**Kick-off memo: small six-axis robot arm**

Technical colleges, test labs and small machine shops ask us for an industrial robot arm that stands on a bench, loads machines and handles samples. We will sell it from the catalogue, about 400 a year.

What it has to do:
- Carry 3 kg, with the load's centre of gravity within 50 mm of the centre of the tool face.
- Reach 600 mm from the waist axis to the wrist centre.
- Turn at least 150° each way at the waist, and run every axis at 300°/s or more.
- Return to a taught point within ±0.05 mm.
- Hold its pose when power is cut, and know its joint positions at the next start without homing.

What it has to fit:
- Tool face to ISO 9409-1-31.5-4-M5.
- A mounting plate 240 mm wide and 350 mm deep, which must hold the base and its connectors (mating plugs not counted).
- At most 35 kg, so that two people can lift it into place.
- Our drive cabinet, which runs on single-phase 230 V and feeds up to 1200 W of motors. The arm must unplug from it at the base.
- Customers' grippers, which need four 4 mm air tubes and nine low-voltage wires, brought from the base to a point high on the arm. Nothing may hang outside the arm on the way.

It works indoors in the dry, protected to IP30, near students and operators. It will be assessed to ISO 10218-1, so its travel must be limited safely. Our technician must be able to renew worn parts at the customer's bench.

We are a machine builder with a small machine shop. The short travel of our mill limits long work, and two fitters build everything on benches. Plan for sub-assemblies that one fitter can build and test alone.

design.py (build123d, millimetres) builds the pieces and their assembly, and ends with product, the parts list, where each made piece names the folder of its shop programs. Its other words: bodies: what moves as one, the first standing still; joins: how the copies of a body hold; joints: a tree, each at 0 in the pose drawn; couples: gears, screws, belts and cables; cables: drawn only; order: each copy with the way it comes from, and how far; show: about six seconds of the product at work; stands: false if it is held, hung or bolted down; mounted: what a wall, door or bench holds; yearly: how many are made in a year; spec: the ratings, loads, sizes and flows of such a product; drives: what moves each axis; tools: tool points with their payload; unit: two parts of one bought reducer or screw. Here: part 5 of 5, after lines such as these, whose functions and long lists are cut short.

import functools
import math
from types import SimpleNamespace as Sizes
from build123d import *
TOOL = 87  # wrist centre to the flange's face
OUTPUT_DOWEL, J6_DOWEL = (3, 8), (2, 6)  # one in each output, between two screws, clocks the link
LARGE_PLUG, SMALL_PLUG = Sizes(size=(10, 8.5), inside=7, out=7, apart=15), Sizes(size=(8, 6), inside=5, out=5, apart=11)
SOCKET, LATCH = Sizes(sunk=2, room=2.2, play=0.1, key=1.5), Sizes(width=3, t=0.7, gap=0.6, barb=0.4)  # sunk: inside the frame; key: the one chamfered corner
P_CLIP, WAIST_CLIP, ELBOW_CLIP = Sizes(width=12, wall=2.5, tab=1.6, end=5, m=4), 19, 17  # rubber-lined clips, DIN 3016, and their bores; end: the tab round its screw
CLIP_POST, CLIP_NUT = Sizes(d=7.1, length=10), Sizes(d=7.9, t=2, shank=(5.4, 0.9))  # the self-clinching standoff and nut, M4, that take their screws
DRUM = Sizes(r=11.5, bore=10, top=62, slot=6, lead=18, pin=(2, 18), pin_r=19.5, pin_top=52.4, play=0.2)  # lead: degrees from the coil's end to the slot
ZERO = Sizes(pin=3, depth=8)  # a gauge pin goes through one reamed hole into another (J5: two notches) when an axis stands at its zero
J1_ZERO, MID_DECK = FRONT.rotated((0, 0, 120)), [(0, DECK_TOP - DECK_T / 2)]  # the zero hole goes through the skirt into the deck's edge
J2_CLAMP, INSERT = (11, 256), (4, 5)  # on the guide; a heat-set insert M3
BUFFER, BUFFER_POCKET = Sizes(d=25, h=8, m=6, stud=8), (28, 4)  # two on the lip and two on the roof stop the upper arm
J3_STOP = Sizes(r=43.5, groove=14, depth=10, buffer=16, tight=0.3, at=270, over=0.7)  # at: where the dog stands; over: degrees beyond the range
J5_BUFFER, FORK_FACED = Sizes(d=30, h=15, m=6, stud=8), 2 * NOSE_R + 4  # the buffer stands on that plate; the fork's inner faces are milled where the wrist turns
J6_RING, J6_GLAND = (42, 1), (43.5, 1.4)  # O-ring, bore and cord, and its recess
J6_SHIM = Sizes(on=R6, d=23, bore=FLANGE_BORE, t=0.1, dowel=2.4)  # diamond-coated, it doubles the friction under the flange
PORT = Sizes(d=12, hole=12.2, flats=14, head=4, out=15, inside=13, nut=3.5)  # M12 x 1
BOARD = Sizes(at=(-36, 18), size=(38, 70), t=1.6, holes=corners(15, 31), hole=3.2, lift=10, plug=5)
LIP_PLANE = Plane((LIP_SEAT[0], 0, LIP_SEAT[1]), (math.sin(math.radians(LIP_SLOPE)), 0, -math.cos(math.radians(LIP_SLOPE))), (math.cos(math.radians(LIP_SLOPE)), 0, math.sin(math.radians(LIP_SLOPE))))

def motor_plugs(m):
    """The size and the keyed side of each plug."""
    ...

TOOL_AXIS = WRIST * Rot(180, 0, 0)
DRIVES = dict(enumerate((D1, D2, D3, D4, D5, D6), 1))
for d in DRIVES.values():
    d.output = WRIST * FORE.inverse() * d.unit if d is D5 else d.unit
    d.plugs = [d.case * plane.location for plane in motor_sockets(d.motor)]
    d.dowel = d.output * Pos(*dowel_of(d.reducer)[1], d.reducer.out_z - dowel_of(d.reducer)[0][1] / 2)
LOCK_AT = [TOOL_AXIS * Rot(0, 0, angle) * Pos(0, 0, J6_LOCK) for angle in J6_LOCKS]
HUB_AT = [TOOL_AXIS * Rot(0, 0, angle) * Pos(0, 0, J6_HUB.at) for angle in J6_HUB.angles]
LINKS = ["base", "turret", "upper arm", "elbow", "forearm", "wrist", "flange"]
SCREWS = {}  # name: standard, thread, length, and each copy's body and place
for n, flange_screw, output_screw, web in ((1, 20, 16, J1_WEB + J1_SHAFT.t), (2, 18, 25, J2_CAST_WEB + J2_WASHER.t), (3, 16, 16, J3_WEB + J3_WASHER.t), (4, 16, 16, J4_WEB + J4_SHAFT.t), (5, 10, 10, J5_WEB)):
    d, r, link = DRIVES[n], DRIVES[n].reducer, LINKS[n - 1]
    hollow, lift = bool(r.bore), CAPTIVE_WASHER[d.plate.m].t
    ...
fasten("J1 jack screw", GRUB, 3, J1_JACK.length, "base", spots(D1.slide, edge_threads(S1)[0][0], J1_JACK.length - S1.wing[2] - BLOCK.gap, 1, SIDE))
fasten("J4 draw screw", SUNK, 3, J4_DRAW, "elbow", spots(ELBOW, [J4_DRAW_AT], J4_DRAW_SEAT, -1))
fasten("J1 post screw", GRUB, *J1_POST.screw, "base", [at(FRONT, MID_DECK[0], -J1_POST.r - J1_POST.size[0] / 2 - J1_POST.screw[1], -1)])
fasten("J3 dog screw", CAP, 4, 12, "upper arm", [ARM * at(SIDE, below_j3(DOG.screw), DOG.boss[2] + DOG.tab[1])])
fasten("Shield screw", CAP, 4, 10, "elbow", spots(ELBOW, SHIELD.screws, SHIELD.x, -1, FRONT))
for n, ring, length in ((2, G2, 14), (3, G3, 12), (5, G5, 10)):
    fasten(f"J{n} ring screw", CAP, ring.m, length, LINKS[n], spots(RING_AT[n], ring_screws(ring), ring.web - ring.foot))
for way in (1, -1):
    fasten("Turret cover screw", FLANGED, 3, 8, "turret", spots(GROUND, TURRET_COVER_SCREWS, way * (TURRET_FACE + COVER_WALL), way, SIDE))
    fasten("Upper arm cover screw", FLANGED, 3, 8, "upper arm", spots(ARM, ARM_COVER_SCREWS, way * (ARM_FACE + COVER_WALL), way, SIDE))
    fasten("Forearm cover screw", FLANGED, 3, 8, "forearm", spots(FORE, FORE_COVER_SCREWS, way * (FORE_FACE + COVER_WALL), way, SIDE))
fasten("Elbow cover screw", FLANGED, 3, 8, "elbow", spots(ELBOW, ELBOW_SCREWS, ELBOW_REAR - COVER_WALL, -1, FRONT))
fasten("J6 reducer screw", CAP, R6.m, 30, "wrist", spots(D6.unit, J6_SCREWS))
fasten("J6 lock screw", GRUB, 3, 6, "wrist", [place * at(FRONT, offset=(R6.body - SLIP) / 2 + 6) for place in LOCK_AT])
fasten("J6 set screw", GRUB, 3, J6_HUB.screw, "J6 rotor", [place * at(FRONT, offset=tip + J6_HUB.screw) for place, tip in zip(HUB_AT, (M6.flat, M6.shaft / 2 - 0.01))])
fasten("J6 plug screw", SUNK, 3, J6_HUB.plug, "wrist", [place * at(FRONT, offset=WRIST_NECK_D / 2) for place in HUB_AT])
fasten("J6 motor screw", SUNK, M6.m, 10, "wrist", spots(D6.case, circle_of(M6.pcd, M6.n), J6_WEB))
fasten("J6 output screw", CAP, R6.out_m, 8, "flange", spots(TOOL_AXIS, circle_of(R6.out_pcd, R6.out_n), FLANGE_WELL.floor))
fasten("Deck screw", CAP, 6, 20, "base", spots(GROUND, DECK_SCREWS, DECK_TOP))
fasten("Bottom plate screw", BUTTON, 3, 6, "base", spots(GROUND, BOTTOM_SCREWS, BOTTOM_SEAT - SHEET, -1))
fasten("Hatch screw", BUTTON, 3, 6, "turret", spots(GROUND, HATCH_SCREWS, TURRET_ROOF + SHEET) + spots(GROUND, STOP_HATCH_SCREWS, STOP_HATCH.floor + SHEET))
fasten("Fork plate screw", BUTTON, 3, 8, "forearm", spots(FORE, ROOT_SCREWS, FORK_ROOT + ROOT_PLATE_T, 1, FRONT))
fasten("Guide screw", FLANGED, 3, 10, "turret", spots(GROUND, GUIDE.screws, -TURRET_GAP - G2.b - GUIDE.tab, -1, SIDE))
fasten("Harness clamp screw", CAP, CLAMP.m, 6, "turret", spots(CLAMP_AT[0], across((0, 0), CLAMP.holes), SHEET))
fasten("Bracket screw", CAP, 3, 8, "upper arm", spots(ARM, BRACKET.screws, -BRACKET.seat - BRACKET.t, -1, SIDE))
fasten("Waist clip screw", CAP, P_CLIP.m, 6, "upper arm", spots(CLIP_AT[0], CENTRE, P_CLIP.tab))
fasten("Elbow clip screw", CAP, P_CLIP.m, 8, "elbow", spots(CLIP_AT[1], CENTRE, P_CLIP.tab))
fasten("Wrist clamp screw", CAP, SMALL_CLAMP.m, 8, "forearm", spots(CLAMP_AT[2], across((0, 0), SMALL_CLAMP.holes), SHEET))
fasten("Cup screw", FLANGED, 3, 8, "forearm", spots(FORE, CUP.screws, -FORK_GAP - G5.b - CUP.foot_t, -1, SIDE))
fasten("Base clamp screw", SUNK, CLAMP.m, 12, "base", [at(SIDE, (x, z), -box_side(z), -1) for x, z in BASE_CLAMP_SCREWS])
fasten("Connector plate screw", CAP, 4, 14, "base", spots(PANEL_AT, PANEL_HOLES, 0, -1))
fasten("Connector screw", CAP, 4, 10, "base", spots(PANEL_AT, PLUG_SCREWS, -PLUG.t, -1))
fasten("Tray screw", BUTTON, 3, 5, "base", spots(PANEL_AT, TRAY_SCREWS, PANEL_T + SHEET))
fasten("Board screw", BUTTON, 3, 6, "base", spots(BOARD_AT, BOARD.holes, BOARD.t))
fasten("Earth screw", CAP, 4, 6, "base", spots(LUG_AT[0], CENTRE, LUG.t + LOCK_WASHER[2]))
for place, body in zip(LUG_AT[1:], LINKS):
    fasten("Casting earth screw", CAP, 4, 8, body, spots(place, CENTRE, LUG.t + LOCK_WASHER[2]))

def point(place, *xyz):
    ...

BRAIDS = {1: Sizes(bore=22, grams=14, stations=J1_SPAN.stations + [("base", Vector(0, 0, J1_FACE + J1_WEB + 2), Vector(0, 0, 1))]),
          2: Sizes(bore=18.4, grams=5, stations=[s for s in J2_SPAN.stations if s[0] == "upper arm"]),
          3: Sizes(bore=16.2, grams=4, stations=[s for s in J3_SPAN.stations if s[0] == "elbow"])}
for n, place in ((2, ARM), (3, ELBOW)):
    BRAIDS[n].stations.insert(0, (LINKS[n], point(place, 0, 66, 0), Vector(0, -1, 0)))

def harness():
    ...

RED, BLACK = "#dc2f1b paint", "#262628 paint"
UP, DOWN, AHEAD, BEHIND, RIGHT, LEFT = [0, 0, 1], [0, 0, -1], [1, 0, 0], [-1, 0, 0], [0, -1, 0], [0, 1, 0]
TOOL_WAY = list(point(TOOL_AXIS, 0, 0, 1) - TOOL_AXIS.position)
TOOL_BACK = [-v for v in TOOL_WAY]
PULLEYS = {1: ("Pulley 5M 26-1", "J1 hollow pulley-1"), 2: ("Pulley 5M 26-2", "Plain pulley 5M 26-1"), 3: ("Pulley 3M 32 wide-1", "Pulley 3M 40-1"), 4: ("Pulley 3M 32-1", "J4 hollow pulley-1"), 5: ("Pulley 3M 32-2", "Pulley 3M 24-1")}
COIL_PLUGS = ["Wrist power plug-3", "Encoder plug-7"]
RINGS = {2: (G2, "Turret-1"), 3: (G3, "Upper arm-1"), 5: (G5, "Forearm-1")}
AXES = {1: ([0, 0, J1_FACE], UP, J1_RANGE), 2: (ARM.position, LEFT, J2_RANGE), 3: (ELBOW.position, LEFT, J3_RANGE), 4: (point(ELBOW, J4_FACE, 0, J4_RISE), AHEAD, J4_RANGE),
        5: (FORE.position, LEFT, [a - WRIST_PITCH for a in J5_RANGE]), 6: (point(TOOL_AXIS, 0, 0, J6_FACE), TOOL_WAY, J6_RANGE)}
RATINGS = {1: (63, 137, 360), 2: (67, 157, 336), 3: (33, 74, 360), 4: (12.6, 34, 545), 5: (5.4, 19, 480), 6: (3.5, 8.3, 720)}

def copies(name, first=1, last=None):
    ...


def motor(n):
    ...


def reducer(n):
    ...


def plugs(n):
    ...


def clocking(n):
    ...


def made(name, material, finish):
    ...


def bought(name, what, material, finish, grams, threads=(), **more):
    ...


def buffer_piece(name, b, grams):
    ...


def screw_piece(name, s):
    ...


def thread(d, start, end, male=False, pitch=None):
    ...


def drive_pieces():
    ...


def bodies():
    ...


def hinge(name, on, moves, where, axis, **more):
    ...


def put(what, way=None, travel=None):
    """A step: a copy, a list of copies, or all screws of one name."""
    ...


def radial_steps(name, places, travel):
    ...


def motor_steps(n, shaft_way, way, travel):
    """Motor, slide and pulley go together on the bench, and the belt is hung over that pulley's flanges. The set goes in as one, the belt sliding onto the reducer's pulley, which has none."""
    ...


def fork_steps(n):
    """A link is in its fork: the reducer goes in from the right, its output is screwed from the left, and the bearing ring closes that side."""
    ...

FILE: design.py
def plug_steps(n, *moves):
    """Each plug comes in through an opening, and then into its socket."""
    lifts = [plug.inside + SOCKET.sunk + 0.3 for plug, _ in motor_plugs(DRIVES[n].motor)]
    return [{"put": [copy], "path": [list(point(place, 0, 0, lift) - place.position), *moves]} for copy, place, lift in zip(plugs(n), DRIVES[n].plugs, lifts)]


def earth_steps(k, way, travel):
    return [put(copy, way, travel) for copy in (f"Earth lug-{k}", f"Earth washer-{k}", f"Casting earth screw-{k - 1}")]


def cover_steps(name, right, left):
    half = len(SCREWS[name].copies) // 2
    return [put(right, RIGHT, 40), put(copies(name, 1, half), RIGHT, 20), put(left, LEFT, 40), put(copies(name, half + 1), LEFT, 20)]


ORDER = [
    put("Base-1"), put(copies("Deck dowel", 1, 2), UP, 20),
    {"group": "J1 drive", "steps": [
        put("J1 deck-1"), put(reducer(1), UP, 50), put("J1 reducer screw", UP, 30), put(clocking(1), UP, 10), put("J1 hollow pulley-1", DOWN, 40), put("J1 pulley screw", DOWN, 30),
        *motor_steps(1, UP, DOWN, 50), put("J1 jack screw", BEHIND, 30), put("J1 post screw", BEHIND, 10), *earth_steps(2, DOWN, 20)]},
    put("@J1 drive", UP, 180), put("Deck screw", UP, 30),
    put("Turret-1", UP, 40), put("J1 hollow shaft-1", UP, 200), put("J1 output screw", UP, 120),
    {"group": "harness guide", "steps": [put("J1 harness guide-1"), put(copies("Guide insert", 1, 2), LEFT, 10)]},
    {"put": ["@harness guide"], "path": [[0, 0, 4.5], [0, 6.5, 0], [10, 0, 0], [0, 0, 26], [9, 0, 0], [0, 110, 0]]}, put("Guide screw", LEFT, 40),
    {"group": "J1 stop", "steps": [put("J1 stop post-1"), *[put(ring, UP, 20) for ring in copies("J1 stop buffer", 1, 2)]]}, put("@J1 stop", UP, 80),
    put("J1 stop hatch-1", UP, 30), put("Turret hatch-1", UP, 140), put("Hatch screw", UP, 20),
    put(copies("J2 stop buffer", 1, 2), list(LIP_PLANE.z_dir), 20), put(copies("J2 stop buffer", 3, 4), UP, 20),
    put("Upper arm-1", UP, 130), *fork_steps(2),
    {"group": "elbow with buffers", "steps": [put("Elbow housing-1"), put(copies("J3 stop buffer", 1, 2), RIGHT, 15)]},
    put("@elbow with buffers", UP, 120), put("J3 stop dog-1", RIGHT, 50), put("J3 dog screw", RIGHT, 20), *fork_steps(3),
    {"group": "J4 gear", "steps": [put(reducer(4)), put(clocking(4), AHEAD, 10), put("J4 hollow pulley-1", BEHIND, 20), put("J4 pulley screw", BEHIND, 20)]},
    put("@J4 gear", AHEAD, 70), put("J4 reducer screw", AHEAD, 30), *motor_steps(4, AHEAD, BEHIND, 110), put("J4 draw screw", DOWN, 20),
    {"group": "J4 shield", "steps": [put("J4 belt shield-1"), put("Elbow clip post-1", AHEAD, 15)]}, put("@J4 shield", BEHIND, 100), put("Shield screw", BEHIND, 100),
    put("Forearm-1", AHEAD, 20), put("J4 hollow shaft-1", AHEAD, 180), put("J4 output screw", AHEAD, 120), put("Fork plate-1", AHEAD, 120), put("Fork plate screw", AHEAD, 20), put("J5 stop buffer-1", AHEAD, 20),
    put("Wrist body-1", AHEAD, 90), *fork_steps(5),
    {"group": "J6 drive", "steps": [put("J6 adapter-1"), put(motor(6), TOOL_BACK, 40), put("J6 motor screw", TOOL_WAY, 20), put("J6 O-ring-1", TOOL_BACK, 70)]},
    {"group": "J6 gear", "steps": [put(reducer(6)), *radial_steps("J6 set screw", HUB_AT, 30)]},  # these are tightened on the shaft once the reducer is screwed down
    put("@J6 drive", TOOL_WAY, 80), put("@J6 gear", TOOL_WAY, 20), put("J6 reducer screw", TOOL_WAY, 40),
    *radial_steps("J6 lock screw", LOCK_AT, 10), *radial_steps("J6 plug screw", HUB_AT, 10), put(clocking(6), TOOL_WAY, 10), put("J6 friction shim-1", TOOL_WAY, 20), put("Tool flange-1", TOOL_WAY, 20), put("J6 output screw", TOOL_WAY, 20),
    # The harness is made up and tested on the bench. Its plugs are threaded from the base upward one by one, and it comes out the same way, so that the J1 and J4 belts can be changed.
    put(["J2 cable sleeve-1", "J3 cable sleeve-1"], LEFT, 60),
    *plug_steps(1, [0, 0, -60]), *[plug_steps(2, [-4, 0, 9], [0, 42 - k * LARGE_PLUG.apart, 0], [15, 0, 0], [0, 60, 0])[k] for k in (0, 1)],
    put(plugs(3), LEFT, 90), *plug_steps(4, [-80, 0, 0]), put(plugs(5), LEFT, 30), put(plugs(6), LEFT, 60),
    put("Wrist cable bung-1", LEFT, 40), put("J5 cable sleeve-1", LEFT, 40),
    {"group": "J5 coil", "steps": [put("J5 coil cup-1"), put("J5 coil socket-1", BEHIND, 15)]}, put("@J5 coil", LEFT, 30), put("Cup screw", LEFT, 30), put(COIL_PLUGS, BEHIND, 8),
    # Each clamp and clip is closed with the joint before it in the middle of its range.
    put(["Clamp liner-1", "Wrist clamp liner-1"], LEFT, 40), put(["Harness clamp-1", "Wrist cable clamp-1"], LEFT, 40), put("Harness clamp screw", LEFT, 40), put("Wrist clamp screw", LEFT, 20),
    {"group": "waist clip", "steps": [put("Waist clip bracket-1"), put("Waist clip nut-1", BEHIND, 10), put("Waist clip-1", AHEAD, 10), put("Waist clip screw", AHEAD, 20)]}, put("@waist clip", LEFT, 40), put("Bracket screw", LEFT, 20),
    put("Elbow clip-1", BEHIND, 100), put("Elbow clip screw", BEHIND, 100),
    *earth_steps(3, LEFT, 40), *earth_steps(4, LEFT, 40), *earth_steps(5, BEHIND, 100), *earth_steps(6, LEFT, 20),
    {"group": "base clamp", "steps": [put("Harness clamp-2"), put("Base clamp liner-1", LEFT, 40)]}, {"put": ["@base clamp"], "path": [[-30, -2, 0], [0, -25, 0], [-90, 0, 0]]},
    put("Base clamp screw", LEFT, 20), {"put": copies("Base clamp nut", 1, 2), "path": [[0, -20, 0], [-110, 0, 0]]},
    *[{"put": [f"J{n} braid-1"], "in_place": "wound"} for n in BRAIDS],
    {"group": "connector panel", "steps": [
        put("Connector plate-1"), put("Main connector-1", BEHIND, 30), put("Connector screw", BEHIND, 20), put([*copies("Air union", 1, 4), "Signal socket-1"], BEHIND, 20), put(copies("Panel nut", 1, 5), AHEAD, 20),
        put("Earth lug-1", AHEAD, 20), put("Earth washer-1", AHEAD, 20), put("Earth screw", AHEAD, 20), put("Battery tray-1", AHEAD, 20), put("Tray screw", AHEAD, 20), put(copies("Board standoff", 1, 4), AHEAD, 20), put("Junction board-1", AHEAD, 20),
        put("Board screw", AHEAD, 20), put(copies("Backup cell", 1, 2), AHEAD, 60), {"put": ["Cell tie-1"], "in_place": "tied"}, put("Connector gasket-1", AHEAD, 80), put(copies("Gasket spacer", 1, 4), AHEAD, 20)]},
    put("@connector panel", BEHIND, 80), put("Connector plate screw", BEHIND, 20), put("Bottom plate-1", DOWN, 20), put("Bottom plate screw", DOWN, 20),
    {"group": "user ports", "steps": [put("Elbow cover-1"), put([*copies("Air union", 5, 8), "Signal socket-2"], BEHIND, 20), put(copies("Panel nut", 6, 10), AHEAD, 30)]},
    put("@user ports", BEHIND, 40), put("Elbow cover screw", BEHIND, 40),
    put("J1 zero plug-1", list(J1_ZERO.z_dir), 20),
    *cover_steps("Turret cover screw", "Right turret cover-1", "Left turret cover-1"),
    *cover_steps("Upper arm cover screw", "Upper arm cover-1", "Upper arm cover-2"),
    *cover_steps("Forearm cover screw", "Forearm cover-1", "Forearm cover-2")]

product = {
    "name": "Six-axis industrial robot arm, 3 kg, 600 mm",
    "yearly": 400,
    "pieces": {
        **made("Base", "aluminium A356", BLACK), **made("J1 deck", "aluminium A356", "aluminium"), **made("Turret", "aluminium A356", RED), **made("Upper arm", "aluminium A356", RED),
        **made("Elbow housing", "aluminium A356", RED), **made("Forearm", "aluminium A356", RED), **made("Wrist body", "aluminium A356", RED), **made("J6 adapter", "aluminium 6061-T6", RED),
        **made("Tool flange", "steel C45", "blackened steel"),
        **made("Right turret cover", "ABS", RED), **made("Left turret cover", "ABS", RED), **made("Upper arm cover", "ABS", RED), **made("Forearm cover", "ABS", RED), **made("Elbow cover", "ABS", RED),
        **made("Bottom plate", "steel DC01", "zinc steel"), **made("Turret hatch", "steel DC01", RED), **made("J1 stop hatch", "steel DC01", RED), **made("Fork plate", "steel DC01", RED), **made("Connector plate", "steel DC01", BLACK),
        **made("Connector gasket", "foam", "black rubber"), **made("Battery tray", "steel DC01", "zinc steel"), **made("Harness clamp", "steel DC01", "zinc steel"), **made("Wrist cable clamp", "steel DC01", "zinc steel"),
        **made("Clamp liner", "foam", "black rubber"), **made("Base clamp liner", "foam", "black rubber"), **made("Wrist clamp liner", "foam", "black rubber"), **made("Wrist cable bung", "foam", "black rubber"), **made("J4 belt shield", "steel DC01", "zinc steel"),
        **made("J1 hollow shaft", "aluminium 6061-T6", "aluminium"), **made("J4 hollow shaft", "aluminium 6061-T6", "aluminium"),
        **made("J1 hollow pulley", "aluminium 6061-T6", "aluminium"), **made("J4 hollow pulley", "aluminium 6061-T6", "aluminium"),
        **made("J1 motor slide", "mild steel S235", "zinc steel"), **made("J2 motor slide", "mild steel S235", "zinc steel"), **made("Small motor slide", "mild steel S235", "zinc steel"),
        **made("J4 motor slide", "mild steel S235", "zinc steel"), **made("J2 washer ring", "steel C45", "blackened steel"), **made("J3 washer ring", "steel C45", "blackened steel"),
        **made("J1 stop post", "mild steel S235", "zinc steel"), **made("J1 stop buffer", "rubber", "black rubber"), **made("J3 stop dog", "steel C45", "blackened steel"),
        **made("J1 harness guide", "PA12", "white plastic"), **made("J5 coil cup", "PA12", "white plastic"), **made("Waist clip bracket", "steel DC01", "zinc steel"),
        **made("Tension block", "aluminium 6061-T6", "aluminium"), **made("Junction board", "FR4", "green plastic"),
        **drive_pieces(),
        **{name: piece for each, s in SCREWS.items() for name, piece in screw_piece(each, s).items()},
        "J6 O-ring": {"bought": f"ORING {J6_RING[0]}x{J6_RING[1]}"}, "Deck dowel": {"bought": "ISO2338 5x18"},
        "Output dowel": {"bought": "ISO2338 {}x{}".format(*OUTPUT_DOWEL)}, "J6 output dowel": {"bought": "ISO2338 {}x{}".format(*J6_DOWEL)},
        "J5 drum pin": {"bought": "ISO2338 {}x{}".format(*DRUM.pin)}, "Guide insert": {"bought": f"INSERT M3x{INSERT[1]}"},
        **{name: piece for n, b in BRAIDS.items() for name, piece in bought(f"J{n} braid", f"braided wrap-around sleeve, PET, for a {b.bore:.0f} mm bundle, cut to length", "PET", "black plastic", b.grams, flexible=True).items()},
        **{name: piece for each, bore in (("Waist clip", WAIST_CLIP), ("Elbow clip", ELBOW_CLIP))
           for name, piece in bought(each, f"P-clip DIN 3016, {bore} x {P_CLIP.width}, steel with EPDM lining", "steel", "zinc steel", 10).items()},
        "Elbow clip post": {"bought": f"STANDOFF M4x{CLIP_POST.length}"}, "Waist clip nut": {"bought": "CLINCH M4"},
        **bought("J5 coil socket", "double socket with crimp contacts, 2 x 3 for 250 V 3 A and 2 x 4 for 50 V 1 A", "PA6", "black plastic", 2),
        **buffer_piece("J2 stop buffer", BUFFER, 10), **buffer_piece("J5 stop buffer", J5_BUFFER, 20),
        **bought("J3 stop buffer", f"polyurethane round buffer {J3_STOP.buffer} x {J3_STOP.depth}, 55 Shore D", "TPU", "yellow plastic", 2.4),
        **bought("Main connector", "heavy-duty connector size 16B, bulkhead EMC housing with earth, three modules of 12 contacts, 250 V 10 A, and a screened module of 20", "aluminium", "grey paint", 190),
        **bought("Air union", "push-in bulkhead union M12 x 1, 4 mm tube, 10 bar", "brass", "nickel", 14, [thread(PORT.d, [0, 0, 0], [0, 0, -PORT.inside], True, 1)]),
        **bought("Signal socket", "circular connector M12, 9 wires, panel, 30 V 1.5 A", "brass", "nickel", 16, [thread(PORT.d, [0, 0, 0], [0, 0, -PORT.inside], True, 1)]),
        **bought("Power plug", "keyed latching plug, 3 mm pitch, 2 x 3 crimp contacts, 600 V 8.5 A", "PA6", "black plastic", 2),
        **bought("Wrist power plug", "keyed latching plug, 2 mm pitch, 2 x 3 crimp contacts, 250 V 3 A", "PA6", "black plastic", 0.7),
        **bought("Encoder plug", "keyed latching plug, 1.5 mm pitch, 2 x 4 gold crimp contacts, one for the screen, second key, 50 V 1 A", "PA6", "white plastic", 0.7),
        **bought("Panel nut", "panel nut M12 x 1, 14 across flats", "brass", "nickel", 2, [thread(PORT.d, [0, 0, 0], [0, 0, PORT.nut], False, 1)]),
        **bought("Board standoff", "male-female hexagon standoff M3 x 10 + 4, 5.5 across flats", "brass", "brass", 2, [thread(3, [0, 0, 0], [0, 0, -4], True), thread(3, [0, 0, BOARD.lift], [0, 0, BOARD.lift - 6])]),
        **bought("Backup cell", "primary cell ER17505, 3.6 V 3.6 Ah, with two leads and plug", "steel", "blue plastic", 26),
        **bought("Cell tie", "cable tie 3.6 x 140, nylon", "PA6", "white plastic", 0.7, flexible=True),
        **bought("Earth lug", "crimp ring terminal M4, for one or two wires of 1.5 mm2", "copper", "tin", 1),
        **bought("Earth washer", "spring lock washer M4, DIN 7980, 4.1 x 7 x 1.2", "spring steel", "zinc steel", 0.2),
        **bought("Gasket spacer", "round spacer M4 x 2, bore 4.3, outside 8, steel", "steel", "zinc steel", 0.6),
        **bought("J1 zero plug", f"push-in rubber plug for a {ZERO.pin} mm hole", "rubber", "black rubber", 0.1),
        **bought("J6 friction shim", f"friction shim {J6_SHIM.d} x {J6_SHIM.bore} x {J6_SHIM.t}, steel, diamond-coated on both sides, cut to drawing", "steel", "nickel", 0.3),
        "Base clamp nut": {"bought": "ISO10511 M3", "finish": "zinc steel"}},
    "bodies": bodies(),
    "joins": [
        *[[pin, "Base-1", "press"] for pin in copies("Deck dowel", 1, 2)], *[[clocking(n), reducer(n)[1], "press"] for n in DRIVES],
        *[[ring, "J1 stop post-1", "press"] for ring in copies("J1 stop buffer", 1, 2)], *[[buffer, "Elbow housing-1", "press"] for buffer in copies("J3 stop buffer", 1, 2)], ["Wrist cable bung-1", "Wrist body-1", "press"], ["J1 zero plug-1", "Turret-1", "press"],
        *[[f"J{n} bearing inner ring-1", f"J{n} bearing ring-1", "press"] for n in RINGS], *[[plug, motor(n)[0], "snap"] for n in DRIVES for plug in plugs(n)],
        *[[f"J{n} circlip-1", f"J{n} bearing ring-1", "snap"] for n in RINGS],  # opened with pliers, and let into their grooves
        *[[f"J{n} cable sleeve-1", f"J{n} bearing ring-1", "snap"] for n in RINGS],
        ["Clamp liner-1", "Harness clamp-1", "clamp"], ["Base clamp liner-1", "Harness clamp-2", "clamp"], ["Wrist clamp liner-1", "Wrist cable clamp-1", "clamp"],  # screwed down, a saddle squeezes liner and cables onto its seat
        ["J1 braid-1", "Base clamp liner-1", "clamp"], ["J2 braid-1", "Waist clip-1", "clamp"], ["J3 braid-1", "Elbow clip-1", "clamp"],
        *[[insert, "J1 harness guide-1", "press"] for insert in copies("Guide insert", 1, 2)], ["J5 drum pin-1", "J5 bearing ring-1", "press"],
        ["Elbow clip post-1", "J4 belt shield-1", "press"], ["Waist clip nut-1", "Waist clip bracket-1", "press"],
        ["J5 coil socket-1", "J5 coil cup-1", "glue"], *[[plug, "J5 coil socket-1", "snap"] for plug in COIL_PLUGS],  # the epoxy pots the flat cables' ends too
        *[["Cell tie-1", copy, "tie"] for copy in ("Backup cell-1", "Backup cell-2", "Battery tray-1")]],
    "joints": [
        *[hinge(f"J{n}", LINKS[n - 1], LINKS[n], where, axis, range=list(span)) for n, (where, axis, span) in AXES.items()],
        *[hinge(f"J{n} input", LINKS[n - 1], f"J{n} input", DRIVES[n].unit.position, AXES[n][1]) for n in PULLEYS],
        *[hinge(f"J{n} rotor", LINKS[n - 1], f"J{n} rotor", d.case.position, AXES[n][1]) for n, d in DRIVES.items()]],
    "couples": [
        *[{"follows": f"J{n} input" if n in PULLEYS else f"J{n} rotor", "drive": f"J{n}", "ratio": -d.reducer.ratio, "between": reducer(n)[:0:-1], "unit": True} for n, d in DRIVES.items()],
        *[{"follows": f"J{n} rotor", "drive": f"J{n} input", "between": list(pair), "belt": f"J{n} belt-1"} for n, pair in PULLEYS.items()]],
    "drives": [{"joint": f"J{n}", "by": motor(n), "rated": rated, "peak": peak, "speed": speed, "brake": True} for n, (rated, peak, speed) in RATINGS.items()],
    "tools": [{"on": "Tool flange-1", "at": list(point(TOOL_AXIS, 0, 0, TOOL)), "payload_kg": 3}],
    # Rails, all from the cabinet through the main connector, except the cells:
    #   motor power, 200 V three-phase from one drive an axis: J1 and J2 2.8 A (8.4 peak), J3 and J4 1.6 A (4.8), J5 and J6 0.6 A (1.8); orange cables, 0.75 mm2 to J1 and J2, 0.34 to the rest.
    #   brakes, 24 V 1.8 A, one output an axis: two more cores of each orange cable.
    #   encoders, 5 V 0.9 A and one RS-485 pair an axis: by the thick green cable to the junction board, and on by the thin green ones.
    #   screens: every green cable is screened. The screens meet on the board's frame net, which its four brass posts bond to the earthed connector plate; at the other ends they go to
    #     the screened module of the main connector, and by a contact of each encoder plug to the motor's case.
    #   encoder backup, 3.6 V 0.6 mA from two cells, each through a 100 mA fuse and a diode on that board: two more cores of each thin green cable.
    #   earth: green-yellow wires, 1.5 mm2, to lugs on the connector plate, deck, turret, upper arm, elbow and forearm, and a core of each orange cable to its motor's case; the wrist has J6's.
    #   user: nine wires, 30 V 1.5 A (grey), and four air tubes (blue), from the connector plate to the elbow cover.
    # The stop buttons are in the cabinet and its pendant: two channels take the drives' torque off and drop the brakes.
    # The mains cord, its breaker and each drive's overload guard are the cabinet's too.
    "cables": harness(),
    "order": ORDER,
    "show": [
        {"move": {"J1": -90, "J2": 45, "J3": 0, "J4": 0, "J5": -40, "J6": 90}, "seconds": 1.2},
        {"move": {"J2": 68, "J3": 0, "J5": -63}, "seconds": 0.6},
        {"move": {"J2": 20, "J3": -15, "J5": 0}, "seconds": 0.7},
        {"move": {"J1": 85, "J2": 35, "J3": -45, "J4": 90, "J5": -30, "J6": -180}, "seconds": 1.6},
        {"move": {"J2": 60, "J3": 0, "J4": 0, "J5": -55, "J6": -90}, "seconds": 1},
        {"move": {"J1": 0, "J2": 0, "J3": 0, "J4": 0, "J5": 0, "J6": 0}, "seconds": 1.2}],
    "stands": False,
    "mounted": ["Base-1"],
    # 230 V is the cabinet's supply: the arm has no mains cord, and takes 200 V from the drives for its 1200 W of motors
    "spec": {"grams": 27000, "volts": 230, "watts": 1200, "ip": 30, "mates": [["Tool flange-1", "PCD 31.5"]]},
}
